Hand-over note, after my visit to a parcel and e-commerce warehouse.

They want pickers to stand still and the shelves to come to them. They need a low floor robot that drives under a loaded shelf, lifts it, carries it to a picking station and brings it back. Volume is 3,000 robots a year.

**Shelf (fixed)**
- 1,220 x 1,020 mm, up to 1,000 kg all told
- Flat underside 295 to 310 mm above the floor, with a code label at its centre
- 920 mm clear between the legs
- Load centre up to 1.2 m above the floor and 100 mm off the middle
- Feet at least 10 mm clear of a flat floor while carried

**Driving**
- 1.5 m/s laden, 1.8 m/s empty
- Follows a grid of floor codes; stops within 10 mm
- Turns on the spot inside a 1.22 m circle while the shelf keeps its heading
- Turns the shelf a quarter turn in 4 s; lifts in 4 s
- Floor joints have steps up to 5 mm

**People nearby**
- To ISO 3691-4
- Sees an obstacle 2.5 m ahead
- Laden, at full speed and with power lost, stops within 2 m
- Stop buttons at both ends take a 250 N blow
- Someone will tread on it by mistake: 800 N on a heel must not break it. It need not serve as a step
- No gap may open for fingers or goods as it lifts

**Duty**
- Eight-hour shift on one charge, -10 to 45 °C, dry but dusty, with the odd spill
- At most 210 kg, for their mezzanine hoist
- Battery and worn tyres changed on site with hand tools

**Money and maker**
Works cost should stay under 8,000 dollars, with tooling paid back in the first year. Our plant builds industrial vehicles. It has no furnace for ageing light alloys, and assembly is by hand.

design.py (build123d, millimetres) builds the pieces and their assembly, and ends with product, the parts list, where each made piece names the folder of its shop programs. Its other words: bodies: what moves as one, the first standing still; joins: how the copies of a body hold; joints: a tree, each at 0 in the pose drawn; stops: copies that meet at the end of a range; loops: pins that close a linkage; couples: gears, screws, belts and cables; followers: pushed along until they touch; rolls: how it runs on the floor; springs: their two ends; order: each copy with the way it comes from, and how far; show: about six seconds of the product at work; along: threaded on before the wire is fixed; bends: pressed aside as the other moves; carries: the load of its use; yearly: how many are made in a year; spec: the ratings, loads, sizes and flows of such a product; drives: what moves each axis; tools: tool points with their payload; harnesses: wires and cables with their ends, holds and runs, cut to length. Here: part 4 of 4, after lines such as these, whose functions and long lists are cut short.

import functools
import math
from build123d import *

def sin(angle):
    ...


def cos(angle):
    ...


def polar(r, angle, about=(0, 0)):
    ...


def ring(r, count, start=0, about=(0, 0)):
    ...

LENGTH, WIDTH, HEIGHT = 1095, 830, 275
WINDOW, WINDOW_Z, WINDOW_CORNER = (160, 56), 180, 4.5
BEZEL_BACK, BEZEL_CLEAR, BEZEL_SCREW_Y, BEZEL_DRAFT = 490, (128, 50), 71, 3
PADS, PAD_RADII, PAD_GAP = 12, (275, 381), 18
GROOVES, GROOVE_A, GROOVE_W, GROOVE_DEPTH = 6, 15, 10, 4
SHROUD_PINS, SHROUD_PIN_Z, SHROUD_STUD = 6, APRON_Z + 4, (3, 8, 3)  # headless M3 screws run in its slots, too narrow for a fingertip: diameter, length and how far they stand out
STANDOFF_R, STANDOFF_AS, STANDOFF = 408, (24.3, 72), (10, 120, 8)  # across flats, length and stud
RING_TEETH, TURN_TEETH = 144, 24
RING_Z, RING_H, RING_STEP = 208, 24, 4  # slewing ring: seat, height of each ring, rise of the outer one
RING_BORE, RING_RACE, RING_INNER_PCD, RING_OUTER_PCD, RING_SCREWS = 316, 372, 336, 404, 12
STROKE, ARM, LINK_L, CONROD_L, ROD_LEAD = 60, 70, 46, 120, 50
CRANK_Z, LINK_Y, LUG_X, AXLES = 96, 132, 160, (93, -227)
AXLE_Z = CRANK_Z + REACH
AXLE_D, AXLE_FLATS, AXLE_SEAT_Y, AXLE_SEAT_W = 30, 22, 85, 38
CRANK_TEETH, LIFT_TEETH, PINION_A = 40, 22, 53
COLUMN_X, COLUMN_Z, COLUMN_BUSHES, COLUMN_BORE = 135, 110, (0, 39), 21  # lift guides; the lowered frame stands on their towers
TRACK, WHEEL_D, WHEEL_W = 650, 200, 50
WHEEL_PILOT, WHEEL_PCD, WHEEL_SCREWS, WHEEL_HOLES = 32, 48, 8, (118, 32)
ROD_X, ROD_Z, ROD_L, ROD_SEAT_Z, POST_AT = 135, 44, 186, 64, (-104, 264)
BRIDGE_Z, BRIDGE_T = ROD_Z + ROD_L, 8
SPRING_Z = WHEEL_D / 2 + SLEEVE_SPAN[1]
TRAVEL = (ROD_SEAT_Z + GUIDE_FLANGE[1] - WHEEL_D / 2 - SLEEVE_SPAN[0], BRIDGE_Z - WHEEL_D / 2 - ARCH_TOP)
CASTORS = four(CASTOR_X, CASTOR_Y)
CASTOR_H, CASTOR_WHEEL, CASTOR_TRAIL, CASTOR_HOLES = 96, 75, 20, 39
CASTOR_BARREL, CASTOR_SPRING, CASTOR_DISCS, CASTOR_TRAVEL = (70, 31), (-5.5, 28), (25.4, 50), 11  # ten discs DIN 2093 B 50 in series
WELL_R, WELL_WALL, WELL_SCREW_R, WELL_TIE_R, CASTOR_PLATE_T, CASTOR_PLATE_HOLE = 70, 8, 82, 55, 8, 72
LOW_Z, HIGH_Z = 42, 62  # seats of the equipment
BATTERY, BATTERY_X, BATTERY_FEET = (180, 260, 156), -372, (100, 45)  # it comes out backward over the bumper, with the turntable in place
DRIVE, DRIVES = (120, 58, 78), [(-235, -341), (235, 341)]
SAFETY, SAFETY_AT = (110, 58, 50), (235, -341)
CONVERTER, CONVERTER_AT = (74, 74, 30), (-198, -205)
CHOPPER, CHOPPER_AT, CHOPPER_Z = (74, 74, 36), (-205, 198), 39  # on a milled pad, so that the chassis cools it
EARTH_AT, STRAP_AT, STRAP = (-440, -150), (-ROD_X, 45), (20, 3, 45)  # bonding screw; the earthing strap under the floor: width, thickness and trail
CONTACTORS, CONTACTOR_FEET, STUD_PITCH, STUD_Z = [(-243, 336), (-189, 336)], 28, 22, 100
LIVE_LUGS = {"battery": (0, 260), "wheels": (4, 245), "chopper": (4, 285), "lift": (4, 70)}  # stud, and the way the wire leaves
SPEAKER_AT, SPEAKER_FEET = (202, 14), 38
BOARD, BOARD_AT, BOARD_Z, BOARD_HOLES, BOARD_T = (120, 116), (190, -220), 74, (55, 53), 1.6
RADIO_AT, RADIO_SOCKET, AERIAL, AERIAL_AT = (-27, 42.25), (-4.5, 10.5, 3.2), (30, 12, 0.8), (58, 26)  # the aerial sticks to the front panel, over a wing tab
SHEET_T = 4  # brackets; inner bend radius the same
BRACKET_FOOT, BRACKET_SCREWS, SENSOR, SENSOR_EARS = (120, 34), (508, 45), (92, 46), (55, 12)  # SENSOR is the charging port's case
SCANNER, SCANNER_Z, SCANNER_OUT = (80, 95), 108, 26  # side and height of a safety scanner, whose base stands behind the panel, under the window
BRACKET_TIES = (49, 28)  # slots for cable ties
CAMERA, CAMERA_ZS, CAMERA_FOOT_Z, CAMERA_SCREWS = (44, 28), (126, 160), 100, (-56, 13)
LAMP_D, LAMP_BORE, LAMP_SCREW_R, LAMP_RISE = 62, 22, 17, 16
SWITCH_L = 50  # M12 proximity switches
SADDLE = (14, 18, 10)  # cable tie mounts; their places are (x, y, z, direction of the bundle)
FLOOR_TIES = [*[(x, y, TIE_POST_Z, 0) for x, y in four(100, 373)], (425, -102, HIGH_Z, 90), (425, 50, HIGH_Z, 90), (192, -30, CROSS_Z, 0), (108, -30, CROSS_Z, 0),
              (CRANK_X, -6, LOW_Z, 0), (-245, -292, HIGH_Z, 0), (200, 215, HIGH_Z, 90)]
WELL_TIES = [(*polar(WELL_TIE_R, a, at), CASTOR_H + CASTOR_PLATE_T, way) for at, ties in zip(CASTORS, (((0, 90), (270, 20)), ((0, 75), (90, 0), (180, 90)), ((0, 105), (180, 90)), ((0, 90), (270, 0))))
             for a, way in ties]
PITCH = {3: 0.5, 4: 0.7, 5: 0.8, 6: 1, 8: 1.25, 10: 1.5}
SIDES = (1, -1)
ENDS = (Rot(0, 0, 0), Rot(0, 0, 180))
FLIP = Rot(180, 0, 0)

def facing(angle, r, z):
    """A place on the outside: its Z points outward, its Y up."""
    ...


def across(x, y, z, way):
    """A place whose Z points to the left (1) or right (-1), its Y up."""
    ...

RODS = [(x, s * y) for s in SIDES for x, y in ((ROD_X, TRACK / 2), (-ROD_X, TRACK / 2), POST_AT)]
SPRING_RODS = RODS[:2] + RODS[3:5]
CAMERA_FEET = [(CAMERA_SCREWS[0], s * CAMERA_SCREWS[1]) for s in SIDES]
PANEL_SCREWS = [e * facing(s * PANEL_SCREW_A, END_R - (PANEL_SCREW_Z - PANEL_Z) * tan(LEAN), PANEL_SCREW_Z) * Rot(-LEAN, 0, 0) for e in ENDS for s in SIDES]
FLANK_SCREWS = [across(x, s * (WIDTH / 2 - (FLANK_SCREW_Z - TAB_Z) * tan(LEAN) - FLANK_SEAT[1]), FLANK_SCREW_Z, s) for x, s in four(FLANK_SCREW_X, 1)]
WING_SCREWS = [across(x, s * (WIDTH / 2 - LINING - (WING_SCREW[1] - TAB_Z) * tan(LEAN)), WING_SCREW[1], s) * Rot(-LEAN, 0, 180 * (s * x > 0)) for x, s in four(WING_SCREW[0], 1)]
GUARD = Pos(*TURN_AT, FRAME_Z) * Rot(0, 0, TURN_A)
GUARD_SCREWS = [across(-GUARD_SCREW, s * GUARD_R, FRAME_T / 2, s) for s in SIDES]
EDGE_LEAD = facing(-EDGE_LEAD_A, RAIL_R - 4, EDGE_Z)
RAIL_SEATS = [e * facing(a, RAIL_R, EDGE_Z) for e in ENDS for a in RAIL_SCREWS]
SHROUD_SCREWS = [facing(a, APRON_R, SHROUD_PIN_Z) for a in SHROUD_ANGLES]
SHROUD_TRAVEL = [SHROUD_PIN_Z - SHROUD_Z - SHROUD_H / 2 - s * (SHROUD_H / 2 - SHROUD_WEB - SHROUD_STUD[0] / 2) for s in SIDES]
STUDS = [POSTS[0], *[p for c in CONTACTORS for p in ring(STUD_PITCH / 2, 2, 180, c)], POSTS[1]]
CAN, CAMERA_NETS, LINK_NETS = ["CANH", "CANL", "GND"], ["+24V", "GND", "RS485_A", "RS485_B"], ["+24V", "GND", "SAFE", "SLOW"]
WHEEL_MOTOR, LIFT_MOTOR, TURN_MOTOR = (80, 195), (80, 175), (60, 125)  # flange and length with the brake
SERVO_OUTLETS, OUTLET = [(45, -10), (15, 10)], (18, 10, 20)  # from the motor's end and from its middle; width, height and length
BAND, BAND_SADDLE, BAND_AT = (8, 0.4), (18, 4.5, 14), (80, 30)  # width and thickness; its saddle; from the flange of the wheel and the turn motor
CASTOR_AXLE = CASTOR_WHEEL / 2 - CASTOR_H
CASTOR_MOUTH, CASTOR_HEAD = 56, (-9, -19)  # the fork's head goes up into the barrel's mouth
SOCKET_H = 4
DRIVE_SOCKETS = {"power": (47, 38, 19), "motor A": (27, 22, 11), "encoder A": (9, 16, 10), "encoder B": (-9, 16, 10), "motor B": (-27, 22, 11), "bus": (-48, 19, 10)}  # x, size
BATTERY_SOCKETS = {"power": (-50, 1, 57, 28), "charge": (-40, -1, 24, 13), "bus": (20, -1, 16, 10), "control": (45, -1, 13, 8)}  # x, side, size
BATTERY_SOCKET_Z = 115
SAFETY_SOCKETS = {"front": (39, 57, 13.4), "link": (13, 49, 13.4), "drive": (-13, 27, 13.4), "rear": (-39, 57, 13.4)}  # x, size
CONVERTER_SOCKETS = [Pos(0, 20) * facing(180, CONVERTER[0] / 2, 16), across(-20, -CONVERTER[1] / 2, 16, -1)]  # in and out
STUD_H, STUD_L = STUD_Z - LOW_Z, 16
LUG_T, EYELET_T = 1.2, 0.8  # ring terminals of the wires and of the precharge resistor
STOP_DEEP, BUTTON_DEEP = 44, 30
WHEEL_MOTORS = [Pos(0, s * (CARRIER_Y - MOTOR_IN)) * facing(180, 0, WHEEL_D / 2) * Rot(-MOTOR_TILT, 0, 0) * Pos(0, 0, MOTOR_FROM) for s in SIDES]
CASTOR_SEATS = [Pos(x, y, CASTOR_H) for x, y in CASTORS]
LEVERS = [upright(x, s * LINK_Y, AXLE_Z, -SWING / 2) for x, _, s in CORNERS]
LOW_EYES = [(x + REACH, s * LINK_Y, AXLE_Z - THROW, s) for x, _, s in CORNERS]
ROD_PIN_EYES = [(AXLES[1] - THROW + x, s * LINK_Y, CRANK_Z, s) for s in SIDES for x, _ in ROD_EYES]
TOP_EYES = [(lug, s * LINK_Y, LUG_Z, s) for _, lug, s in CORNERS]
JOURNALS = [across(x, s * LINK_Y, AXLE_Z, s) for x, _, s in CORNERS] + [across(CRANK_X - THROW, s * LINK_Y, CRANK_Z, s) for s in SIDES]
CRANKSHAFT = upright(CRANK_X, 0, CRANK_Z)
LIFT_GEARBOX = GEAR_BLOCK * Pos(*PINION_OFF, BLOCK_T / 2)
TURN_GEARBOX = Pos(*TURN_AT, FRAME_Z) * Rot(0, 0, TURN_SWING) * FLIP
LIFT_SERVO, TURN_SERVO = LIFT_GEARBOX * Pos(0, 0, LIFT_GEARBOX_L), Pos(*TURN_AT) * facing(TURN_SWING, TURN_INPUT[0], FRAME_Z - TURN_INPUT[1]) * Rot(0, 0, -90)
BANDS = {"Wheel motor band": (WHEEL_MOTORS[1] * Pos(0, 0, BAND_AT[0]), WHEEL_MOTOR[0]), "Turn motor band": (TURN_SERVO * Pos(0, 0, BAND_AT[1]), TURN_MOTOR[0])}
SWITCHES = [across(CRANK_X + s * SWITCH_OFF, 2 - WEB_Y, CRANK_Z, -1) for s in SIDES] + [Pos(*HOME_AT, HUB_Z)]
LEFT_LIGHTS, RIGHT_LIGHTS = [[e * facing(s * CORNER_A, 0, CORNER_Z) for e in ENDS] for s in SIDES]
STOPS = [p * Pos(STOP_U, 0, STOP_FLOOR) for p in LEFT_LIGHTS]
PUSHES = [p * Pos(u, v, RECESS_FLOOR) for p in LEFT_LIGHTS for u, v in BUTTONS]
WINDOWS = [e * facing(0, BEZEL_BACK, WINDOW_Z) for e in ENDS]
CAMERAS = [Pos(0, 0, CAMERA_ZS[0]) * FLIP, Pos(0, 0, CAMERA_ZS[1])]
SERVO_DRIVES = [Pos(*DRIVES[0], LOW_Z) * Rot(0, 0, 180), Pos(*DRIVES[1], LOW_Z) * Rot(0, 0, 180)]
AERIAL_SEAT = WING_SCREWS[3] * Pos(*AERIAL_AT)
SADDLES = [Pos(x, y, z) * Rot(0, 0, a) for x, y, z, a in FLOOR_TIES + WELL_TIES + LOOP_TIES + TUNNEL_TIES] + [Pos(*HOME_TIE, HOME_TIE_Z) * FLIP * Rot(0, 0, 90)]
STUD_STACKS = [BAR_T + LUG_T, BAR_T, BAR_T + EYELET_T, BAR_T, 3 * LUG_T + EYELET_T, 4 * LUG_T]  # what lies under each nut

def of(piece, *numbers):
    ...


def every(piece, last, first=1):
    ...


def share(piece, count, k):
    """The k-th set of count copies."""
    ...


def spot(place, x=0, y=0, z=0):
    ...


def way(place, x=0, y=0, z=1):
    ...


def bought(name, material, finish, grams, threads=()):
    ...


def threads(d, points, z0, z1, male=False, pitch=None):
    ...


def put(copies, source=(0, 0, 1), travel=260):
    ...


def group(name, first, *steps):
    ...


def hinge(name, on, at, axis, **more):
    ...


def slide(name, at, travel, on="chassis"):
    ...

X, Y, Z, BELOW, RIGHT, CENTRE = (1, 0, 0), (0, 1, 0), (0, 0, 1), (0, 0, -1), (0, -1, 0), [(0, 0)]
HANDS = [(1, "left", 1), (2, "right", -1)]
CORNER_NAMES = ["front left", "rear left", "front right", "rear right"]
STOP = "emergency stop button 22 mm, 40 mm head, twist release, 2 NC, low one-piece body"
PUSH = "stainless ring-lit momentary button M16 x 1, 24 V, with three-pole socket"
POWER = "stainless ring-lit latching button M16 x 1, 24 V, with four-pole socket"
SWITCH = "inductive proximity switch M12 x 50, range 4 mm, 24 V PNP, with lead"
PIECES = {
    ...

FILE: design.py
    "Standoff": bought("male-female hexagon standoff M6 x 120 + 8, 10 across flats, zinc steel", "steel", "zinc steel", 81,
                       threads(6, CENTRE, 0, -STANDOFF[2], True) + threads(6, CENTRE, STANDOFF[1], STANDOFF[1] - 12)),
    "Glide": bought("self-adhesive nylon glide 12 x 1", "PA6", "white plastic", 0.13),
    "Lamp spacer": bought("round spacer M3 x 5, bore 3.2, outside 6, nylon", "PA6", "white plastic", 0.12),
    "Strap washer": bought("large or penny washer M5, 15 x 1.2, zinc steel", "steel", "zinc steel", 1.5),
    "Contactor": bought("sealed DC contactor 100 A, 24 V coil with suppressor, mirror contact", "PA6", "black plastic", 190, threads(6, ring(STUD_PITCH / 2, 2), STUD_H, STUD_H + STUD_L, True)),
    "Terminal post": bought("insulated terminal post M6, 150 A", "PA6", "red plastic", 50, threads(6, CENTRE, 0, -8, True) + threads(6, CENTRE, STUD_H, STUD_H + STUD_L, True)),
    "Fuse": bought("bolt-down fuse 80 A 70 V, 51 mm centres", "copper", "grey plastic", 14),
    "Precharge resistor": bought("fusible wirewound precharge resistor 47 ohm 7 W, with M6 ring terminals", "ceramic", "white plastic", 10),
    "Speaker": bought("boxed speaker 60 mm, 24 V 3 W, with tone generator", "ABS", "black plastic", 90),
    "Aerial": bought("self-adhesive 2.4 GHz antenna 30 x 12, with coax lead and U.FL plug", "FR4", "black plastic", 1),
    "Laser scanner": bought("safety laser scanner 80 x 80 x 95 with mounting ears, type 3, PL d, 24 V, 3 m, two OSSD outputs, warning output, field sets switched by three inputs", "aluminium", "black paint", 800),
    "Charging port": bought("charging socket 60 V 40 A with leading earth pin and two pilot pins", "PA6", "black plastic", 160),
    "Camera": bought("code-reading camera 24 V, RS-485", "aluminium", "black paint", 110, threads(3, ring(LAMP_SCREW_R, 2, 90), CAMERA[1] / 2 + LAMP_RISE, CAMERA[1] / 2 + LAMP_RISE - 8)
                     + [{"male": False, "d": 4, "pitch": PITCH[4], "from": [-CAMERA[0] / 2, y, 0], "to": [9 - CAMERA[0] / 2, y, 0]} for _, y in CAMERA_FEET]),
    "Proximity switch": bought(SWITCH, "nickel brass", "nickel", 25, threads(12, CENTRE, 0, 6 - SWITCH_L, True, 1)),
    "Contact edge": bought("safety contact edge 18 x 16, 930 long, with end caps and snap-in foot for a C-rail with a 10 mm mouth, 8k2 end resistor", "rubber EPDM", "#333436 rubber", 160),
    "Emergency stop button": bought(STOP, "PA6", "black plastic", 36, threads(22, CENTRE, -0.5, -13, True, 1.5)), "Emergency stop head": bought(STOP, "PA6", "#c4203c plastic", 14),
    "Emergency stop nut": bought(STOP, "PA6", "grey plastic", 4, threads(22, CENTRE, 0, 6, pitch=1.5)),
    **{name: bought(kind, "stainless steel 304", "stainless steel", 16, threads(16, CENTRE, 0, -15, True, 1)) for name, kind in (("Push button", PUSH), ("Power button", POWER))},
    **{name: bought(kind, "nickel brass", "nickel", 2.4, threads(16, CENTRE, 0, 3, pitch=1)) for name, kind in (("Push button nut", PUSH), ("Power button nut", POWER))},
    "Bush": bought("wrapped composite bush 20 x 23 x 20", "mild steel strip with sintered bronze and PTFE lining", "tin-plated steel", 15.2),
    "Crankshaft bush": bought("flanged composite bush 35 x 39 x 26, flange 47", "mild steel strip with sintered bronze and PTFE lining", "tin-plated steel", 54),
    "Guide bush": bought("flanged composite bush 20 x 23 x 21.5, flange 30", "mild steel strip with sintered bronze and PTFE lining", "tin-plated steel", 19.5),
    "Shoulder screw": bought("shoulder screw 10 x 10, M8, ISO 7379, 12.9", "alloy steel 12.9", "blackened steel", 20.4, threads(8, CENTRE, -2.8, -13, True)),
    "Guard ring screw": bought("hexagon socket set screw M3 x 8, flat point, ISO 4026, 45H", "alloy steel 45H", "blackened steel", 0.4, threads(3, CENTRE, 0, -8, True)),
    "Circlip": bought("shaft circlip DIN 471 20 x 1.2, groove 19 x 1.3", "spring steel", "blackened spring steel", 1.3) | {"flexible": True},
    "Tie mount": bought("screw-on saddle mount for cable ties 4.8, M4", "PA6", "white plastic", 2),
    **{name: bought(f"stainless ball-lock band clamp 8 x 0.4 x {length}, with a cable tie saddle", "stainless steel 304", "stainless steel", grams)
       for name, length, grams in zip(BANDS, (360, 300), (14, 12))},
    "Block spring pin": bought("slotted spring pin ISO 8752 8 x 20, heavy duty, 42.76 kN", "spring steel", "oiled spring steel", 4.3),
    "Axle spring pin": bought("slotted spring pin ISO 13337 14 x 16, light duty, 84 kN", "spring steel", "oiled spring steel", 6.8),
    "Key": bought("parallel key DIN6885 AB 8 x 7 x 20, steel C45", "steel C45", "steel", 8),
    "Turn pinion washer": bought("large or penny washer M5, 25 x 1.5, zinc steel", "steel", "zinc steel", 5.5),
    "Lift pinion washer": bought("large or penny washer M8, 40 x 1.5, zinc steel", "steel", "zinc steel", 14.1),
    # Every metric screw is bought with a polyamide locking patch (DIN 267-28), which harms no plastic; the standard names leave that out
    **{name: {"bought": size} for size, names in {
        "ISO4762 M10x50": ["Axle screw"], "ISO4762 M10x40": ["Block screw"], "ISO4762 M8x35": ["Plate screw", "Ring screw"], "ISO4762 M8x40": ["Lift gearbox screw"],
        "ISO4762 M8x20": ["Rod screw", "Bridge screw", "Well screw"], "ISO7380 M8x16": ["Castor screw"], "ISO4762 M6x20": ["Wheel screw"],
        "ISO4762 M6x16": ["Carrier screw"], "ISO4762 M5x16": ["Turn gearbox screw", "Turn pinion screw"], "ISO4762 M5x12": ["Mounting screw"], "ISO4762 M3x8": ["Board screw"],
        "ISO7380 M8x20": ["Lift pinion screw"], "ISO7380 M5x12": ["Rail screw", "Home target screw", "Strap screw"], "TAPPING 2.9x9.5": ["Light screw"],
        "ISO4762 M3x16": ["Lamp screw"], "ISO4762 M5x10": ["Earth screw"], "ISO7380 M6x12": ["Gutter screw"], "ISO10642 M10x25": ["Crank screw"],
        "ISO4762 M8x25": ["Stop bracket screw", "Battery screw"], "ISO10642 M5x12": ["Wing screw"], "ISO7040 M6": ["Terminal nut"], "ISO4035 M12x1": ["Switch nut"], "ISO2338 8x20": ["Dowel"]}.items() for name in names},
    **{name: {"bought": "ISO7380 M4x10", "finish": "blackened steel"} for name in ("Centre screw", "Guard screw", "Pane screw", "Camera screw", "Tie mount screw")},
    **{name: {"bought": "ISO7380 M4x8", "finish": "blackened steel"} for name in ("Sensor screw", "Bezel screw")},
    "Cover screw": {"bought": "ISO7380 M5x16", "finish": "stainless steel"},
}

FRAME_TIE = [f"Tie mount{part}-{len(SADDLES)}" for part in ("", " screw")]
CAST_TIES = [n for n in range(1, len(SADDLES)) if not 0 < n - len(FLOOR_TIES) <= len(WELL_TIES)]

# The buttons' and contactors' own strokes lie inside the bought units and have no joints
BODIES = {
    "chassis": ["Chassis-1"],
    "lift": ["Lift frame-1", "Slewing bearing inner ring-1", *every("Ring screw", RING_SCREWS), "Turn gearbox-1", "Turn motor-1", *every("Turn gearbox screw", 4),
             *every("Bush", 14, 11), *every("Bush", 24, 21), "Proximity switch-3", "Switch nut-3", "Pinion guard-1", *every("Guard screw", 2), "Camera pane-1", *every("Pane screw", 4),
             *FRAME_TIE, "Turn motor band-1"],
    "turntable": ["Turntable plate-1", *every("Pad", PADS), "Centre cover-1", *every("Centre screw", GROOVES), *every("Plate screw", RING_SCREWS), "Home target screw-1", "Slewing bearing gear ring-1",
                  *every("Guard ring screw", SHROUD_PINS)],
    "guard ring": ["Guard ring-1"],
    "turn pinion": ["Turn output shaft-1", "Turn pinion-1", "Turn pinion washer-1", "Turn pinion screw-1"],
    "lift crank": ["Crankshaft-1", "Crank gear-1", "Crank-1", *every("Key", 2), *every("Crank pin", 2), *of("Circlip", 19, 20), *every("Crank washer", 2), *every("Crank screw", 2)],
    "lift pinion": ["Lift output shaft-1", "Lift pinion-1", "Lift pinion washer-1", "Lift pinion screw-1"],
}
JOINTS = [
    hinge("lift crank", "chassis", spot(CRANKSHAFT), RIGHT, range=[0, 180]), hinge("lift pinion", "chassis", spot(LIFT_GEARBOX), RIGHT),
    slide("lift", (0, 0, COLUMN_Z), [0, STROKE]),
    hinge("turntable", "lift", (0, 0, RING_Z + RING_H / 2), Z), hinge("turn pinion", "lift", spot(TURN_GEARBOX), Z),
    slide("guard ring", (0, 0, SHROUD_PIN_Z), SHROUD_TRAVEL, "turntable"),
]
LOOPS, SPRINGS, END_STOPS = [], [], [{"joint": "lift", "at": 0, "between": ["Lift frame-1", "Chassis-1"]}]
END_STOPS += [{"joint": "guard ring", "at": at, "between": ["Guard ring-1", "Guard ring screw-1"]} for at in SHROUD_TRAVEL]
CHASSIS_PINS, WINGS = every("Dowel", 2) + every("Block spring pin", 2) + every("Axle spring pin", 4), [(1, 4), (2, 3)]
JOINS = [
    *[[pad, "Turntable plate-1", "glue"] for pad in every("Pad", PADS)], *[[pin, "Chassis-1", "press"] for pin in CHASSIS_PINS], ["Aerial-1", "End panel-1", "glue"],
    *[[bush, "Lift frame-1", "press"] for bush in every("Bush", 14, 11) + every("Bush", 24, 21)],
    *[[f"Bumper rail-{k}", f"Side skirt-{k}", "weld"] for k in (1, 2)],  # TIG at two opposite corners
    ["Floor pane-1", "Chassis-1", "glue"], *[[f"Load buffer-{k}", f"Guide rod-{RODS.index(at) + 1}", "press"] for k, at in enumerate(SPRING_RODS, 1)],
    *[[f"Glide-{k}", f"Gutter-{n}", "glue"] for k, n in enumerate((1, 2, 2, 1), 1)],
    *[["Terminal boot-1", copy, "press"] for copy in ("Terminal post-1", *every("Contactor", 2))], ["Stud cap-1", "Terminal post-2", "press"],
    ["Wheel motor band-1", "Wheel motor-2", "clamp"], ["Turn motor band-1", "Turn motor-1", "clamp"],
]
for k, name in enumerate(CORNER_NAMES, 1):
    bushes = of("Bush", k, (6, 5, 9, 8)[k - 1], 14 + k)
    BODIES |= {f"{name} lever": [f"Lever-{k}", *bushes], f"{name} link": [*share("Link", 2, k), *of("Link pin", k, 10 + k), *of("Circlip", k, 10 + k)],
               f"castor spring {k}": [f"Castor plunger-{k}"], f"castor swivel {k}": [f"Castor fork-{k}"], f"castor wheel {k}": [f"Castor wheel-{k}"]}
    JOINS += [[bush, f"Lever-{k}", "press"] for bush in bushes]
    JOINTS += [hinge(f"{name} lever", "chassis", spot(LEVERS[k - 1]), RIGHT), hinge(f"{name} link", f"{name} lever", LOW_EYES[k - 1], RIGHT),
               slide(f"castor spring {k}", spot(CASTOR_SEATS[k - 1]), [0, CASTOR_TRAVEL]), hinge(f"castor swivel {k}", f"castor spring {k}", spot(CASTOR_SEATS[k - 1], z=sum(CASTOR_HEAD) / 2), Z),
               hinge(f"castor wheel {k}", f"castor swivel {k}", spot(CASTOR_SEATS[k - 1], -CASTOR_TRAIL, 0, CASTOR_AXLE), Y)]
    END_STOPS += [{"joint": f"castor spring {k}", "at": at, "between": [f"Castor plunger-{k}", f"Castor top-{k}"]} for at in (0, CASTOR_TRAVEL)]
    SPRINGS += [{"copy": f"Castor spring-{k}", "from": [f"castor spring {k}", spot(CASTOR_SEATS[k - 1], z=CASTOR_SPRING[0])], "to": ["chassis", spot(CASTOR_SEATS[k - 1], z=CASTOR_SPRING[1])]}]
    LOOPS += [{"between": [f"{name} link", "lift"], "at": TOP_EYES[k - 1][:3], "axis": RIGHT}]
for k, hand, s in HANDS:
    rear, front, lead = ROD_PIN_EYES[3 * k - 3: 3 * k]
    web, block = ("Crank gear-1", "Crank-1")[k - 1], ("Gearbox block-1", "Bearing block-1")[k - 1]
    BODIES |= {f"{hand} coupling rod": [*share("Coupling rod", 2, k), *every("Link pin", 4 + 3 * k, 2 + 3 * k), *every("Circlip", 4 + 3 * k, 2 + 3 * k)],
               f"{hand} connecting rod": [f"Connecting rod-{k}", *of("Bush", 4 + 3 * k, 18 + k)],
               f"{hand} suspension": [f"Drive carrier-{k}", f"Wheel gearbox-{k}", f"Wheel motor-{k}", *share("Carrier screw", 6, k), *share("Guide bush", 4, k), *["Wheel motor band-1"] * (k == 2)],
               f"{hand} wheel": [f"Wheel output flange-{k}", f"Wheel hub-{k}", f"Tyre-{k}", *share("Wheel screw", WHEEL_SCREWS, k)]}
    JOINTS += [hinge(f"{hand} coupling rod", f"front {hand} lever", front, RIGHT), hinge(f"{hand} connecting rod", "lift crank", spot(JOURNALS[3 + k]), RIGHT),
               slide(f"{hand} suspension", (0, s * TRACK / 2, WHEEL_D / 2), TRAVEL),
               hinge(f"{hand} wheel", f"{hand} suspension", (0, s * TRACK / 2, WHEEL_D / 2), Y)]
    LOOPS += [{"between": [f"{hand} coupling rod", f"rear {hand} lever"], "at": rear[:3], "axis": RIGHT},
              {"between": [f"{hand} connecting rod", f"{hand} coupling rod"], "at": lead[:3], "axis": RIGHT}]
    END_STOPS += [{"joint": f"{hand} suspension", "at": at, "between": pair}
                  for at, pair in zip(TRAVEL, ([f"Guide bush-{4 * k - 3}", "Chassis-1"], [f"Drive carrier-{k}", f"Bridge plate-{k}"]))]
    SPRINGS += [{"copy": copy, "from": [f"{hand} suspension", [e * ROD_X, s * TRACK / 2, SPRING_Z]], "to": ["chassis", [e * ROD_X, s * TRACK / 2, BRIDGE_Z]]}
                for copy, e in zip(share("Suspension spring", 2, k), SIDES)]
    JOINS += [*[[bush, f"Connecting rod-{k}", "press"] for bush in of("Bush", 4 + 3 * k, 18 + k)], *[[bush, f"Drive carrier-{k}", "press"] for bush in share("Guide bush", 4, k)],
              [f"Crank pin-{k}", web, "press"], ["Crankshaft-1", web, "press"], [f"Crankshaft bush-{k}", block, "press"], [f"Tyre-{k}", f"Wheel hub-{k}", "overmould"],
              *[[f"{piece}-{k}", f"End panel-{k}", "glue"] for piece in ("Left lens", "Right lens", "Button panel", "Bezel")], [f"Contact edge-{k}", f"Edge carrier-{k}", "snap"],
              *[[copy, f"End panel-{k}", "glue"] for copy in of("Wing tab", *WINGS[k - 1]) + share("Shell ledge", 4, k) + share("Corner ledge", 4, k)],
              *[[pin, f"Lever axle-{k}", "press"] for pin in share("Axle spring pin", 2, k)],
              [f"Block spring pin-{k}", block, "press"]]


def linkage_steps(k, hand, s):
    out, outer = (0, s, 0), (1, 0)[k - 1]
    levers, pins = (2 * k - 1, 2 * k), (2 * k - 1, 2 * k, 2 + 3 * k, 3 + 3 * k, 4 + 3 * k)
    bushed = [f"front {hand} lever", f"rear {hand} lever", f"{hand} connecting rod"]
    return [*[group(name, BODIES[name][0], put(BODIES[name][1:], RIGHT, 30)) for name in bushed],
            group(f"{hand} linkage", of("Link pin", *pins), put([f"Coupling rod-{2 * k - 1 + outer}", *of("Link", *[2 * n - 1 + outer for n in levers])], out, 60),
                  *[put(f"@{name}", out, 60) for name in bushed], put([f"Coupling rod-{2 * k - outer}", *of("Link", *[2 * n - outer for n in levers])], out, 60),
                  put(of("Circlip", *pins), out, 20)),
            {"put": [f"@{hand} linkage"], "path": [[0, 40 * s, 0], [0, 0, 260]]}, put(of("Circlip", *[14 + n for n in levers], 18 + k), out, 20)]


def drive_steps(k, hand, s):
    out = (0, s, 0)
    return [group(f"{hand} wheel", f"Wheel hub-{k}", {"put": [f"Tyre-{k}"], "in_place": "poured"}),
            group(f"{hand} drive unit", f"Drive carrier-{k}", put(share("Guide bush", 4, k)[::2], BELOW, 70), put(share("Guide bush", 4, k)[1::2]),
                  put([f"Wheel gearbox-{k}", f"Wheel motor-{k}", f"Wheel output flange-{k}"], (0, -s, 0), 60), put(share("Carrier screw", 6, k), out, 80),
                  put(f"@{hand} wheel", out, 80), put(share("Wheel screw", WHEEL_SCREWS, k), out, 60)),
            put(f"@{hand} drive unit"), *[{"put": ["Wheel motor band-1"], "in_place": "tied"}] * (k == 2), put(share("Load buffer", 2, k)), put(share("Suspension spring", 2, k)), put(f"Bridge plate-{k}"), put(share("Bridge screw", 3, k))]


def panel_steps(k, end, s):
    out, left, right = (s, 0, 0), LEFT_LIGHTS[k - 1], RIGHT_LIGHTS[k - 1]
    buttons, nuts = [(every(f"Push button{part}", 5) + [f"Power button{part}-1"])[3 * k - 3: 3 * k] for part in ("", " nut")]
    return [group(f"{end} panel", f"End panel-{k}", put(share("Shell ledge", 4, k), BELOW, 170), put(of("Wing tab", *WINGS[k - 1]) + ["Aerial-1"] * (k == 1), BELOW, 60),
                  put([f"Left lens-{k}", f"Button panel-{k}"], way(left, z=-1), 60), put(f"Right lens-{k}", way(right, z=-1), 60),
                  *[put(share("Corner ledge", 2, n), way(place, z=-1), 60) for n, place in ((2 * k - 1, left), (2 * k, right))],
                  put(f"Bezel-{k}", (-s, 0, 0), 60), put([f"Emergency stop button-{k}", f"Emergency stop head-{k}", *buttons], way(left), 90),
                  put([f"Emergency stop nut-{k}", *nuts], way(left, z=-1), 60),
                  *[put(copies, way(place, z=-1), 60) for n, place in ((k, left), (k + 2, right)) for copies in (f"Light board-{n}", share("Light screw", 3, n))]),
            put(f"@{end} panel", out, 340), put(share("Bezel screw", 2, k), out, 60), *[put(f"Cover screw-{n}", way(PANEL_SCREWS[n - 1]), 30) for n in (2 * k - 1, 2 * k)],
            *[put(f"Wing screw-{n}", way(WING_SCREWS[n - 1]), 30) for n in WINGS[k - 1]]]


def castor_steps(k):
    unit = [f"Castor {part}-{k}" for part in ("top", "plunger", "spring", "fork", "wheel")]
    ties = [n for n, place in enumerate(WELL_TIES, len(FLOOR_TIES) + 1) if math.dist(place[:2], CASTORS[k - 1]) < WELL_R]
    return [group(f"castor {k}", f"Castor plate-{k}", put(unit, BELOW, 70), put(share("Castor screw", 4, k), BELOW, 100), put(of("Tie mount", *ties)), put(of("Tie mount screw", *ties))),
            {"put": [f"@castor {k}"], "path": [[0, 0, 30], *[[8, 10, 0]] * (k == 1), [0, 0, 230]]}]  # the first passes the lift pinion's hub


ORDER = [
    {"put": ["Chassis-1"]}, put(CHASSIS_PINS), put(every("Guide rod", 8)), put(every("Rod screw", 8), BELOW, 24), put("Floor pane-1", BELOW, 20), put(every("Shoulder screw", 2)),
    *[put(copy, BELOW, 20) for copy in ("Earthing strap-1", "Strap washer-1", "Strap screw-1")],
    *[step for k in (2, 3, 4) for step in castor_steps(k)], put(every("Well screw", 14, 4)),
    put(of("Tie mount", *CAST_TIES)), put(of("Tie mount screw", *CAST_TIES)), put(every("Lever axle", 2)), put(every("Axle screw", 4)),
    group("left bearing", "Gearbox block-1", put("Crankshaft bush-1", Y, 40)), group("right bearing", "Bearing block-1", put("Crankshaft bush-2", RIGHT, 40),
                                                                                  put(of("Proximity switch", 1, 2), Y, 40), put(of("Switch nut", 1, 2), Y, 40)),
    group("left crank", "Crank gear-1", put("Crank pin-1", Y, 40)), group("right crank", "Crank-1", put("Crank pin-2", RIGHT, 40)),
    group("crankshaft", "Crankshaft-1", put("@left bearing", Y, 80), put("@right bearing", RIGHT, 100), put(every("Key", 2), X, 12), put("@left crank", Y, 40), put("@right crank", RIGHT, 40),
          *[put(f"Crank {part}-{k}", (0, s, 0), 40) for k, _, s in HANDS for part in ("washer", "screw")]),
    put("@crankshaft"), put(every("Block screw", 4)),
    *[step for hand in HANDS for step in linkage_steps(*hand)],
    group("lift drive", ["Lift gearbox-1", "Lift motor-1", "Lift output shaft-1"], *[put(f"Lift pinion{part}-1", Y, 40) for part in ("", " washer", " screw")]),
    {"put": ["@lift drive"], "path": [[0, -90, 0], [0, 0, 200]]}, *[{"put": [screw], "path": [[0, 105, 0], [0, 0, 150]]} for screw in every("Lift gearbox screw", 5)],
    *castor_steps(1), put(every("Well screw", 3)), put(every("Stop bracket", 2)), put(every("Stop bracket screw", 2)),
    put(["Converter-1", "Main board-1"]), {"put": ["Braking chopper-1"], "path": [[0, 0, 30], [0, 8, 0], [0, 0, 230]]}, put(of("Mounting screw", 13, 14, 21, 22) + every("Board screw", 4)),
    *[step for hand in HANDS for step in drive_steps(*hand)],
    group("cameras", "Camera bracket-1", put(every("Camera", 2), X, 40), put(every("Camera screw", 4), (-1, 0, 0), 40),
          *[put(copies, side, 30) for k, side in ((1, BELOW), (2, Z))
            for copies in (f"Camera light board-{k}", share("Lamp spacer", 2, k), f"Lamp polariser-{k}", f"Lens polariser-{k}", share("Lamp screw", 2, k))]), put("@cameras"),
    put([*every("Servo drive", 2), "Safety controller-1", *every("Contactor", 2), *every("Terminal post", 2)]), {"put": ["Speaker-1"], "path": [[0, 0, 30], [-3, 0, 0], [0, 0, 230]]},
    put([*every("Mounting screw", 12), *of("Mounting screw", 19, 20)]), put(["Fuse-1", "Bus bar-1"]),
    {"put": ["Battery-1"], "path": [[-18, 0, 0], [0, 0, 260]]}, put(every("Battery screw", 2)), put("Precharge resistor-1"), put(every("Terminal nut", 6)), put(["Terminal boot-1", "Stud cap-1"]),
    put(every("Sensor bracket", 2)), put(every("Mounting screw", 18, 15)),
    put("Laser scanner-1", X, 100), put(share("Sensor screw", 4, 1), X, 60), put("Charging port-1", (-1, 0, 0), 60), put(share("Sensor screw", 4, 2), (-1, 0, 0), 60), put("Earth screw-1"),
    group("lift frame", "Lift frame-1", put(of("Bush", 11, 12), Y, 25), put(of("Bush", 13, 14), RIGHT, 25), put(of("Bush", 22, 24), BELOW, 70), put(of("Bush", 21, 23), BELOW, 30),
          put(["Turn gearbox-1", "Turn motor-1", "Turn output shaft-1"], BELOW, 60), put(every("Turn gearbox screw", 4)), {"put": ["Turn motor band-1"], "in_place": "tied"},
          *[put(f"Turn pinion{part}-1") for part in ("", " washer", " screw")], put("Proximity switch-3", BELOW, 60), put("Switch nut-3"), *[put(copy, BELOW, 30) for copy in FRAME_TIE],
          put("Pinion guard-1", way(GUARD, *X), 90), *[put(f"Guard screw-{n}", way(GUARD * place), 20) for n, place in enumerate(GUARD_SCREWS, 1)], put("Camera pane-1"), put(every("Pane screw", 4))),
    put("@lift frame"), *[step for n, (x, _, _, s) in enumerate(TOP_EYES, 11) for step in (
        {"put": [f"Link pin-{n}"], "path": [[0, -70 * s, 0], [x / 4, 0, 0], [0, 0, 120]]}, {"put": [f"Circlip-{n}"], "path": [[0, 6 * s, 0], [x / 2, 0, 0] if s > 0 else [0, -25, 0], [0, 0, 120]]})],
    put(["Slewing bearing inner ring-1", "Slewing bearing gear ring-1"]), put(every("Ring screw", RING_SCREWS)),
    *[step for k, hand, s in HANDS for step in (group(f"{hand} skirt", f"Side skirt-{k}", put(f"Bumper rail-{k}", (s, 0, 0), 30)), put(f"@{hand} skirt", (s * cos(20), s * sin(20), 0), 700))],
    put("Edge carrier-1", X, 60), put("Edge carrier-2", (-1, 0, 0), 60),
    *[put(f"Rail screw-{n}", way(place), 30) for n, place in enumerate(RAIL_SEATS, 1)], put("Contact edge-1", X, 60), put("Contact edge-2", (-1, 0, 0), 60),
    *panel_steps(1, "front", 1), *panel_steps(2, "rear", -1),
    put(every("Standoff", 8)), put(every("Gutter", 2)), put(every("Gutter screw", 8)), put(every("Glide", 4)),
    put("Shell-1"), *[put(f"Cover screw-{n}", way(place), 30) for n, place in enumerate(FLANK_SCREWS, 5)],
    group("turntable", "Turntable plate-1", put("Home target screw-1", BELOW, 30), put(every("Pad", PADS)), put("Guard ring-1", BELOW, 60),
          *[put(f"Guard ring screw-{n}", way(place), 20) for n, place in enumerate(SHROUD_SCREWS, 1)]), put("@turntable"),
    put(every("Plate screw", RING_SCREWS)), put("Centre cover-1"), put(every("Centre screw", GROOVES)),
]


# Supply rails
#   48 V motors, 70 A: battery, 80 A fuse, two contactors in series, then each servo drive by its own pair, all 6 AWG (91 A). At rated torque and speed the wheels
#     take 46 A and the lift 19 A; each drive limits its input, to 50 A (75 A for 3 s) and to 20 A
#   Braking (1.3 kJ at 27 A from a laden stop) feeds the battery; when that is full, cold or cut off, the chopper on the drives' side of the contactors takes it from 56 V on
#   The first contactor closes 1 s before the second, and charges the drives through the precharge resistor
#   48 V control, 2.5 A: the battery's fused 5 A outlet to the converter; charging, 30 A: charging port to the battery's fused 40 A inlet, which the pilot pins switch on
#   The power button on the rear panel switches the battery's outlets on and off; its SB175 plug, under the shell and clear of the turntable, is the isolator for service
#   24 V, 4 A (VIN, limited to 6 A): converter to both drives' logic, encoders and brakes, which stay alive through a stop, and to the main board;
#     from there (2 A fuse, for the 26 AWG wires behind it; 5 V and 3.3 V are made there) to the safety controller, lights, buttons and sensors
# Servo drive 1: both wheel motors; servo drive 2: lift motor and turn motor; one harness a motor, with its encoder and brake. All four brakes close without power;
#   the wheels' give 60 N m each, which stops the laden robot from its 1.5 m/s in 1 m. The rear panel's first button, held, frees them for pushing
# Safety controller: in, both stop buttons (two channels), both contact edges, the scanner's two outputs, the contactors' mirror contacts, the reset button (front, third)
#   and each drive's two STATE lines (speed band; lift raised); out, two stop channels to each drive, both coils, and the scanner's field set, narrow at creep under a shelf.
#   On a stop the drives ramp down by themselves, then drop torque and brakes; the contactors open at standstill, or after 2.5 s. SAFE and SLOW only tell the main board
# Main board: CAN to the drives and the battery, lights and buttons (front and rear loom); cameras, lift switches and speaker (sensor loom); home switch; aerial
# Earth: the chassis drains to the floor by its strap, and is bonded to the charging port's earth pin. The powder is masked under both, under the drives' feet and under
#   the main board, whose plated screw holes join GND by 1 megohm and 4.7 nF. Each screen's drain wire has a pin of its own, to the drive's case or the board's CHASSIS
def plug(copy, by, place, z=SOCKET_H, row=X, **more):
    return {"on": copy, "by": by, "at": spot(place, z=z), "out": way(place), "row": way(place, *row), **more}


def lead(copy, place, z=0, **more):
    return plug(copy, "lead", place, z, **more)


def header(ref, copy="Main board-1"):
    return {"board": copy, "ref": ref}


def drive_plug(k, name, by):
    return plug(f"Servo drive-{k}", by, SERVO_DRIVES[k - 1] * Pos(DRIVE_SOCKETS[name][0], 0, DRIVE[2]), row=Y, keyed=f"sleeve marked {name}")


def battery_plug(name, by):
    x, side = BATTERY_SOCKETS[name][:2]
    return plug("Battery-1", by, across(BATTERY_X + x, side * BATTERY[1] / 2, HIGH_Z + BATTERY_SOCKET_Z, side))


def safety_plug(name, pins):
    return plug("Safety controller-1", f"pluggable 3.81 {pins}", Pos(*SAFETY_AT, LOW_Z) * Pos(SAFETY_SOCKETS[name][0], 0, SAFETY[2]), row=Y, keyed="coding pins")


def converter_plug(side, by):
    return plug("Converter-1", by, Pos(*CONVERTER_AT, HIGH_Z) * CONVERTER_SOCKETS[side])


def lug(stud, layer, angle):
    copy = ("Terminal post-1", *of("Contactor", 1, 1, 2, 2), "Terminal post-2")[stud]
    return {"on": copy, "by": "ring M6", "at": [*STUDS[stud], STUD_Z + STUD_STACKS[stud] - layer * LUG_T], "out": [cos(angle), sin(angle), 0], "row": Z}


def live_lug(name, layer):
    stud, angle = LIVE_LUGS[name]
    return lug(stud, layer, angle)


def tie(n, d):
    return {"tie": f"Tie mount-{n}", "at": spot(SADDLES[n - 1], z=SADDLE[2] + d / 2), "along": way(SADDLES[n - 1], *X)}


def axle_tie(y, angle, d):
    x, z = polar((AXLE_D + d) / 2, angle, (AXLES[1], AXLE_Z))
    return {"tie": "Lever axle-2", "at": [x, y, z], "along": Y}


def bracket_tie(k, y, d):
    return {"tie": f"Sensor bracket-{k}", "at": [SIDES[k - 1] * (BEZEL_BACK - SHEET_T - d / 2), y, HIGH_Z + BRACKET_TIES[1]], "along": Y, "after": "Mounting screw-15"}


def fork(at, along):
    return {"at": at, "along": along}


def wires(nets, start, first, end, size="AWG26", amps=0.1, last=1):
    """One wire a net, from pin first on at the start to pin last on at the end."""
    return [[net, f"{start}.{first + k}", f"{end}.{last + k}", f"{size} {COLOURS.get(net, OTHER_COLOURS[k % 4])}", amps] for k, net in enumerate(nets)]


def cable(kind, d, nets, start, first, end, amps=0.1, screen=()):
    """screen: the pins of its drain wire at both ends."""
    cores = [[net, str(first + k), str(1 + k), COLOURS.get(net, OTHER_COLOURS[k % 4]), amps] for k, net in enumerate(nets)]
    cores += [["CHASSIS", *map(str, screen), "grey", 0]] * bool(screen)
    return {"kind": f"{len(cores)}x0.14 {kind}", "d": d, "from": start, "to": end, "cores": cores}


def band_tie(name, d):
    place, size = BANDS[name]
    return {"tie": f"{name}-1", "at": spot(place, y=(size + d) / 2 + BAND_SADDLE[1]), "along": way(place)}


def motor_harness(name, copy, place, size, axial, drive, axis, gauge, amps, holds, runs):
    """A motor's three phases and its screened cable for encoder and brake; its outlets are turned to the side or toward the flange."""
    (flange, length), (width, rise, long) = size, OUTLET
    mouth = Pos(0, 0, -long / 2) * FLIP if axial else facing(0, width / 2, 0) * Rot(0, 0, 90)
    outlets = [place * Pos(aside, (flange + rise) / 2, length - back) * mouth for back, aside in SERVO_OUTLETS]
    nets = ["+5V", "GND", "DATA+", "DATA-", "BRAKE+", "BRAKE-"]
    return {"name": name, "after": "@lift frame", "holds": holds, "runs": runs,
            "ends": {"winding": lead(copy, outlets[0], pitch=5), "encoder": lead(copy, outlets[1]),
                     "phases": drive_plug(drive, f"motor {axis}", "MR60"), "feedback": drive_plug(drive, f"encoder {axis}", "Micro-Fit 2x4")},
            "wires": wires("UVW", "winding", 1, "phases", f"AWG{gauge} silicone", amps), "cables": [cable("screened robot cable", 5, nets, "encoder", 1, "feedback", 0.5, (7, 7))]}


def panel_ends(k):
    return {"left light": header("J1", f"Light board-{k}"), "right light": header("J1", f"Light board-{k + 2}"),
            "stop": plug(f"Emergency stop button-{k}", "JST XH 4", STOPS[k - 1] * FLIP, STOP_DEEP), "edge": plug(f"Contact edge-{k}", "JST PH 2", ENDS[k - 1] * EDGE_LEAD * FLIP, 0),
            **{f"key{n}": plug(copy, "JST PH 3", place * FLIP, BUTTON_DEEP, keyed=f"sleeve marked {n}") for n, copy, place in zip((1, 2, 3), every("Push button", 5, 3 * k - 2), PUSHES[3 * k - 3:])}}


def panel_wires(end, keys):
    light = ["+24V", *[f"{end}_{colour}>{colour}" for colour in ("RED", "GREEN", "BLUE")]]
    return [*wires(light, "panel", 1, "left light"), *wires(light, "panel", 5, "right light"),
            *[wire for n in keys for wire in wires(["+24V", f"{end}_KEY{n}", "GND"], "panel", 6 + 3 * n, f"key{n}")],
            *wires(["STOP_A1", "STOP_A2", "STOP_B1", "STOP_B2"], "safety", 1, "stop"), *wires(["EDGE1", "EDGE2"], "safety", 5, "edge")]


def drive_wires(safety, first):
    """Both stop channels to a drive, and its two safe outputs back."""
    return wires(["STO_A", "STO_B", "STATE_A", "STATE_B"], safety, first, "drive", last=6)


def logic_supply(start, first, end, last):
    return wires(["VIN", "GND"], start, first, end, "AWG20", 1.4, last)


def braided(*via):
    return {"via": list(via), "cover": "braid"}


COLOURS, OTHER_COLOURS = {"+48V": "red", "VIN": "red", "+24V": "red", "+5V": "red", "0V": "black", "GND": "black"}, ("white", "yellow", "green", "blue")
PAIR = ["+48V", "0V"]
HARNESSES = [
    {"name": "Battery lead", "after": "Battery-1", "ends": {"battery": battery_plug("power", "SB175"), "plus": live_lug("battery", 1), "minus": lug(5, 4, 165)},
     "holds": {"y": fork((-393, 240, 172), (1, 0.5, 0))},
     "runs": [["battery", 64, "y", 160, (-325, 275, 130), "plus"], ["y", 200, (-290, 290, 135), "minus"]],
     "wires": [["+48V", "battery.1", "plus.1", "AWG6 silicone red", 70], ["0V", "battery.2", "minus.1", "AWG6 silicone black", 70]]},
    {"name": "Wheel drive supply", "after": "Fuse-1", "ends": {"drive": drive_plug(1, "power", "SB50"), "plus": live_lug("wheels", 3), "minus": lug(5, 3, 205)},
     "holds": {"t1": tie(14, 15), "t2": tie(24, 15), "t3": tie(25, 15), "t4": tie(17, 15)},
     "runs": [["plus", 180, (-200, 275, 122), (-265, 272, 128), "t1"], braided("t1", 160, (-290, 174, 112), (-306, 143, 64), "t2", 213, "t3", 160, (-306, -143, 64), (-290, -174, 112), "t4"),
              ["t4", 165, (-282, -300, 185), "drive"], ["minus", 90, "t1"]],
     "wires": [["+48V", "plus.1", "drive.1", "AWG6 silicone red", 50], ["0V", "minus.1", "drive.2", "AWG6 silicone black", 50]]},
    {"name": "Lift drive supply", "after": "Battery-1", "ends": {"drive": drive_plug(2, "power", "SB50"), "plus": live_lug("lift", 2), "minus": lug(5, 2, 10)},
     "holds": {"t1": tie(2, 15), "t2": tie(1, 15)},
     "runs": [["plus", 87, "t1", 201, "t2", 160, (160, 366, 185), "drive"], ["minus", 175, (-178, 312, 135), (-166, 360, 138), "t1"]],
     "wires": [["+48V", "plus.1", "drive.1", "AWG6 silicone red", 20], ["0V", "minus.1", "drive.2", "AWG6 silicone black", 20]]},
    {"name": "Chopper lead", "after": "Battery-1",
     "ends": {"chopper": lead("Braking chopper-1", across(CHOPPER_AT[0] + 22, CHOPPER_AT[1] + CHOPPER[0] / 2, CHOPPER_Z + 28, 1), pitch=6), "plus": live_lug("chopper", 1), "minus": lug(5, 1, 290)},
     "runs": [["chopper", 105, "plus"], ["chopper", 80, (-186, 256, 76), (-204, 260, 102), "minus"]],
     "wires": [["+48V", "chopper.1", "plus.1", "AWG12 silicone red", 27], ["0V", "chopper.2", "minus.1", "AWG12 silicone black", 27]]},
    {"name": "Earth lead", "after": "Charging port-1",
     "ends": {"port": lead("Charging port-1", WINDOWS[1] * Pos(32, -SENSOR[1] / 2, -10) * Rot(90, 0, 0)),
              "chassis": {"on": "Chassis-1", "by": "ring M5", "at": [*EARTH_AT, HIGH_Z], "out": (*polar(1, 155), 0), "row": Z}},
     "runs": [["port", 172, (-474, -80, 112), (-474, -130, 78), "chassis"]], "wires": [["CHASSIS", "port.1", "chassis.1", "AWG10 silicone green-yellow"]]},
    {"name": "Control supply", "after": "Battery-1", "ends": {"battery": battery_plug("control", "XT30"), "converter": converter_plug(0, "XT30")},
     "runs": [["battery", 152, (-318, -175, 135), (-272, -184, 104), "converter"]], "wires": wires(PAIR, "battery", 1, "converter", "AWG18 silicone", 2.5)},
    {"name": "Charging lead", "after": "Charging port-1", "ends": {"port": lead("Charging port-1", WINDOWS[1] * facing(0, SENSOR[0] / 2, -9), pitch=8), "battery": battery_plug("charge", "XT90")},
     "runs": [["port", 215, (-474, -135, 180), (-440, -188, 178), "battery"]], "wires": wires(PAIR, "port", 1, "battery", "AWG8 silicone", 30)},

    motor_harness("Left wheel motor", "Wheel motor-1", WHEEL_MOTORS[0], WHEEL_MOTOR, False, 1, "B", 12, 24, {"t1": axle_tie(30, 70, 12), "t2": axle_tie(-30, 70, 12), "y": fork((-190, -255, 220), Y)},
                  [["winding", 192, (-240, 115, 200), "t1"], ["encoder", 188, (-256, 115, 205), "t1"], braided("t1", 61, "t2", 238, (-218, -150, 205), "y"),
                   ["y", 145, (-200, -320, 200), "phases"], ["y", 155, (-218, -320, 195), "feedback"]]),
    motor_harness("Right wheel motor", "Wheel motor-2", WHEEL_MOTORS[1], WHEEL_MOTOR, True, 1, "A", 12, 24, {"t1": band_tie("Wheel motor band", 12), "t2": tie(22, 12)},
                  [["winding", 62, "t1"], ["encoder", 92, "t1"], braided("t1", 150, (-128, -245, 180), "t2"), ["t2", 135, (-250, -310, 175), "phases"], ["t2", 120, (-236, -310, 170), "feedback"]]),
    motor_harness("Turn motor", "Turn motor-1", TURN_SERVO, TURN_MOTOR, True, 2, "B", 16, 10, {"t1": band_tie("Turn motor band", 9), "t2": tie(21, 9)},
                  [["winding", 42, "t1"], ["encoder", 72, "t1"], braided("t1", 200, (150, 270, 110), "t2"), ["t2", 150, (266, 292, 140), "phases"], ["t2", 185, (258, 292, 140), "feedback"]]),
    motor_harness("Lift motor", "Lift motor-1", LIFT_SERVO, LIFT_MOTOR, False, 2, "A", 14, 19, {"t1": tie(5, 11), "t2": tie(6, 11), "t3": tie(13, 11), "t4": tie(11, 11)},
                  [["winding", 240, (405, -190, 160), "t1"], ["encoder", 265, (415, -205, 160), "t1"], braided("t1", 153, "t2", 190, (415, 140, 105), "t3", 195, (240, 168, 90), "t4"),
                   ["t4", 200, (202, 280, 115), (208, 310, 170), "phases"], ["t4", 200, (208, 280, 115), (222, 308, 165), "feedback"]]),

    {"name": "Front loom", "after": "@rear panel",
     "ends": {"panel": header("J3"), "safety": safety_plug("front", 14), "link": safety_plug("link", 12), "drive": drive_plug(2, "bus", "Micro-Fit 2x5"), **panel_ends(1),
              "scanner": lead("Laser scanner-1", WINDOWS[0] * Pos(0, SCANNER_Z + 20 - WINDOW_Z) * facing(180, SCANNER[0] / 2, -35), pitch=1.5)},
     "holds": {"y": fork((255, -290, 136), X), "t1": tie(20, 10), "t5": tie(19, 10), "t2": bracket_tie(1, -BRACKET_TIES[0], 10), "t3": bracket_tie(1, BRACKET_TIES[0], 10), "t4": tie(12, 9), "z": fork((352, 283, 132), (-1, 0.4, 0))},
     "runs": [["panel", 70, "y"], braided("y", 100, "t1", 95, "t5", 215, (462, -130, 105), "t2", 99, "t3", 215, (455, 140, 105), "t4", 85, "z"), ["link", 100, (225, -315, 140), "y"], ["safety", 125, (288, -320, 142), "t1"],
              ["t1", 135, (372, -318, 130), (325, -362, 155), "right light"], ["t2", 100, (480, -100, 78), "edge"], ["t2", 90, (468, -72, 110), "scanner"],
              *[["t4", 95, f"key{n}"] for n in (1, 2, 3)], ["z", 60, "stop"], ["z", 125, (305, 335, 150), "left light"], ["z", 130, (298, 320, 167), "drive"]],
     "wires": [*panel_wires("FRONT", (1, 2)), ["+24V", "panel.15", "key3.1", "AWG26 red", 0.1], ["RESET", "link.5", "key3.2", "AWG26 yellow", 0.1], ["GND", "panel.17", "key3.3", "AWG26 black", 0.1],
               *wires(LINK_NETS, "panel", 21, "link", "AWG22", 0.6), *logic_supply("link", 7, "drive", 4), *drive_wires("link", 9),
               *wires(["+24V", "GND", "OSSD1", "OSSD2", "WARNING", "FIELD1", "FIELD2", "FIELD3"], "safety", 7, "scanner")],
     "cables": [cable("screened cable", 4, CAN, "panel", 18, "drive", screen=(16, 10))]},

    {"name": "Rear loom", "after": "@rear panel",
     "ends": {"panel": header("J2"), "supply": header("J1"), "safety": safety_plug("rear", 14), "link": safety_plug("drive", 6), "drive": drive_plug(1, "bus", "Micro-Fit 2x5"),
              "power": plug("Power button-1", "JST PH 4", PUSHES[-1] * FLIP, BUTTON_DEEP), "pilot": lead("Charging port-1", WINDOWS[1] * Pos(0, -SENSOR[1] / 2, -10) * Rot(90, 0, 0), pitch=2),
              "battery": battery_plug("bus", "Micro-Fit 2x4"), "converter": converter_plug(1, "Micro-Fit 2x3"), **panel_ends(2),
              **{f"coil{k}": lead(f"Contactor-{k}", Pos(*at) * facing(130, 22, STUD_Z - 16), pitch=2) for k, at in enumerate(CONTACTORS, 1)}},
     "holds": {"y": fork((180, -305, 146), Y), "t1": tie(4, 13), "t2": tie(3, 13), "z": fork((-268, -384, 128), X), "t3": tie(18, 8), "t7": tie(16, 5), "t8": tie(10, 6),
               "t4": bracket_tie(2, -BRACKET_TIES[0], 6), "t5": bracket_tie(2, BRACKET_TIES[0], 6), "t6": tie(15, 5)},
     "runs": [["panel", 75, "y"], ["supply", 100, "y"], ["safety", 125, (172, -362, 130), "t1"], ["link", 160, (190, -368, 140), "t1"],
              braided("y", 140, (168, -362, 130), "t1", 201, "t2", 171, "z", 215, (-345, -315, 126), "t3", 220, (-470, -145, 117), "t4", 99, "t5", 220, (-470, 145, 117), "t7", 95, "t6"),
              ["t2", 140, (-168, -365, 162), "drive"], ["z", 180, (-312, -345, 118), (-290, -303, 108), "t8", 60, "converter"], ["z", 75, "left light"], ["z", 135, (-308, -340, 135), (-308, -305, 145), "stop"],
              *[["t3", 105, key] for key in ("key1", "key2", "power")], ["t4", 100, "pilot"], ["t3", 140, (-360, -195, 160), "battery"], ["t5", 100, (-480, 100, 78), "edge"], ["t6", 115, (-315, 345, 145), "right light"],
              braided("t6", 155, (-325, 345, 97), (-285, 368, 84), "coil1"), braided("t6", 215, (-325, 350, 102), (-250, 378, 90), "coil2")],
     "wires": [*panel_wires("REAR", (1, 2)), *wires(["ON1", "ON2"], "battery", 4, "power"), *wires(["PILOT1", "PILOT2"], "battery", 6, "pilot"),
               ["+24V", "panel.15", "power.3", "AWG26 red", 0.1], ["GND", "panel.17", "power.4", "AWG26 black", 0.1],
               ["VIN", "converter.1", "supply.1", "AWG20 red", 2], ["GND", "converter.2", "supply.5", "AWG20 black", 2],
               *logic_supply("converter", 3, "drive", 4), *logic_supply("converter", 5, "link", 1), *drive_wires("link", 3),  # the safety controller's terminals loop VIN on to drive 2
               *[wire for k in (1, 2) for wire in wires([f"COIL{k}+", f"COIL{k}-", f"MIRROR{k}A", f"MIRROR{k}B"], "safety", 3 + 4 * k, f"coil{k}", amps=0.2)]],
     "cables": [cable("screened cable", 4, CAN, "supply", 2, "drive", screen=(9, 10)), cable("screened cable", 4, CAN, "supply", 6, "battery", screen=(10, 8))]},
    {"name": "Sensor loom", "after": "Battery-1",
     "ends": {"board": header("J4"), "speaker": lead("Speaker-1", Pos(*SPEAKER_AT) * facing(215, 30, LOW_Z + 26), pitch=2),
              **{f"camera{k}": plug(f"Camera-{k}", "Micro-Fit 2x3", place * facing(0, CAMERA[0] / 2, 0), keyed="both on one bus") for k, place in enumerate(CAMERAS, 1)},
              **{name: lead(f"Proximity switch-{k}", SWITCHES[k - 1] * FLIP, SWITCH_L) for k, name in enumerate(("up", "down"), 1)}},
     "holds": {"y": fork((232, -110, 148), Y), "t1": tie(7, 9), "t2": tie(8, 9), "t3": tie(9, 4)},
     "runs": [braided("board", 95, "y"), ["y", 150, (235, -40, 122), "t1", 85, "t2", 105, (65, -15, 105), "camera1"], ["t2", 130, (62, -25, 125), "camera2"], ["t1", 60, (165, -20, 78), "speaker"],
              ["y", 155, (225, -15, 126), "down"], ["y", 185, (235, -22, 120), (238, -8, 78), "t3", 90, (300, -10, 72), "up"]],
     "wires": wires(["+24V", "SOUND"], "board", 15, "speaker"),
     "cables": [cable("screened cable", 4.4, CAMERA_NETS, "board", 1, "camera1", 0.15, (17, 5)), cable("screened cable", 4.4, CAMERA_NETS, "board", 5, "camera2", 0.15, (18, 5)),
                cable("cable", 3.5, ["+24V", "LIFT_UP", "GND"], "board", 9, "up"), cable("cable", 3.5, ["+24V", "LIFT_DOWN", "GND"], "board", 12, "down")]},
    {"name": "Home switch lead", "after": "@lift frame", "ends": {"board": header("J5"), "switch": lead("Proximity switch-3", SWITCHES[2] * FLIP, SWITCH_L)},
     "holds": {"t1": tie(len(SADDLES), 4), "t2": tie(23, 4)},
     "runs": [["switch", 45, "t1", 190, (238, -240, 145), "t2", 135, (246, -156, 112), (236, -200, 112), "board"]],
     "cables": [cable("robot cable", 3.5, ["+24V", "HOME", "GND"], "board", 1, "switch")]},
    {"name": "Aerial lead", "after": "@rear panel",
     "ends": {"radio": plug("Main board-1", "U.FL", Pos(*BOARD_AT, BOARD_Z + BOARD_T) * Pos(*RADIO_AT) * Pos(*RADIO_SOCKET), 0, exit=RIGHT), "aerial": lead("Aerial-1", AERIAL_SEAT * FLIP, 3)},
     "holds": {"t1": {"by": "tape", "on": "Safety controller-1", "at": [SAFETY_AT[0] - SAFETY[0] / 2 - 0.7, SAFETY_AT[1], LOW_Z + SAFETY[2] - 8], "along": Y},
               "g1": {"by": "glue", "on": "Main board-1", "at": [BOARD_AT[0] - 4, BOARD_AT[1] - 48, BOARD_Z + BOARD_T + 0.7], "along": Y}},
     "runs": [["radio", 112, (168, -215, 90), "g1", 76, "t1", 135, (192, -378, 95), (240, -384, 122), "aerial"]], "cables": [{"kind": "coax", "d": 1.13, "from": "radio", "to": "aerial"}]},
    *[{"name": f"Lamp lead {k}", "after": "@cameras", "ends": {"lamp": header("J1", f"Camera light board-{k}"), "camera": lead(f"Camera-{k}", place * facing(90, CAMERA[0] / 2, -6), pitch=2)},
       "runs": [["camera", 36, spot(place, 0, 32, 6), "lamp"]], "wires": wires(["+24V", "GND"], "camera", 1, "lamp")} for k, place in enumerate(CAMERAS, 1)],
]

product = {
    "name": "Warehouse goods-to-person lifting robot",
    "yearly": 3000,
    "pieces": PIECES, "bodies": BODIES, "joins": JOINS, "joints": JOINTS, "loops": LOOPS, "stops": END_STOPS, "springs": SPRINGS,
    "bends": [[f"Load buffer-{k}", presser] for k in range(1, 5) for presser in (f"Guide bush-{2 * k}", f"Drive carrier-{(k + 1) // 2}")],
    "couples": [{"follows": "lift pinion", "drive": "lift crank", "ratio": -CRANK_TEETH / LIFT_TEETH, "between": ["Lift pinion-1", "Crank gear-1"]},
                {"follows": "turn pinion", "drive": "turntable", "ratio": -RING_TEETH / TURN_TEETH, "between": ["Turn pinion-1", "Slewing bearing gear ring-1"]}],
    "followers": [{"joint": "guard ring", "between": ["Guard ring-1", "Glide-1"], "toward": -1}],
    "rolls": {"along": X, "wheels": [["left wheel", "Tyre-1"], ["right wheel", "Tyre-2"], *[[f"castor wheel {k}", f"Castor wheel-{k}"] for k in range(1, 5)]]},
    # Each drive is one bought gearmotor, named by its gearbox's case and its output; the ratings hold at the joint, after the open gears
    "drives": [*[{"joint": f"{hand} wheel", "by": [f"Wheel gearbox-{k}", f"Wheel output flange-{k}"], "rated": 43, "peak": 120, "speed": 1146, "brake": True} for k, hand, _ in HANDS],
               {"joint": "lift crank", "by": ["Lift gearbox-1", "Lift output shaft-1"], "rated": 420, "peak": 670, "speed": 60, "brake": True},  # limited by the gearbox
               {"joint": "turntable", "by": ["Turn gearbox-1", "Turn output shaft-1"], "rated": 135, "peak": 300, "speed": 150, "brake": True}],
    "tools": [{"on": "Turntable plate-1", "at": [0, 0, HEIGHT], "payload_kg": 1000}],
    "carries": [{"on": every("Pad", PADS), "newtons": 9810}],
    "harnesses": HARNESSES,
    "order": ORDER,
    "show": [{"move": {"roll": 600}, "seconds": 1.2}, {"light": True, "seconds": 0.2}, {"move": {"lift crank": 180}, "seconds": 3}, {"move": {"turntable": 90}, "seconds": 1.5},
             {"move": {"roll": 0}, "seconds": 1.2}, {"move": {"lift crank": 0}, "seconds": 3}],
    "spec": {"size": [LENGTH, WIDTH, HEIGHT], "grams": 175000, "volts": 48, "watts": 225, "run_hours": 8, "celsius": [-10, 45],
             "loads": [{"on": f"Emergency stop head-{k}", "newtons": 250, "way": way(place, z=-1), "at": spot(place, z=32)} for k, place in enumerate(STOPS, 1)]},
}
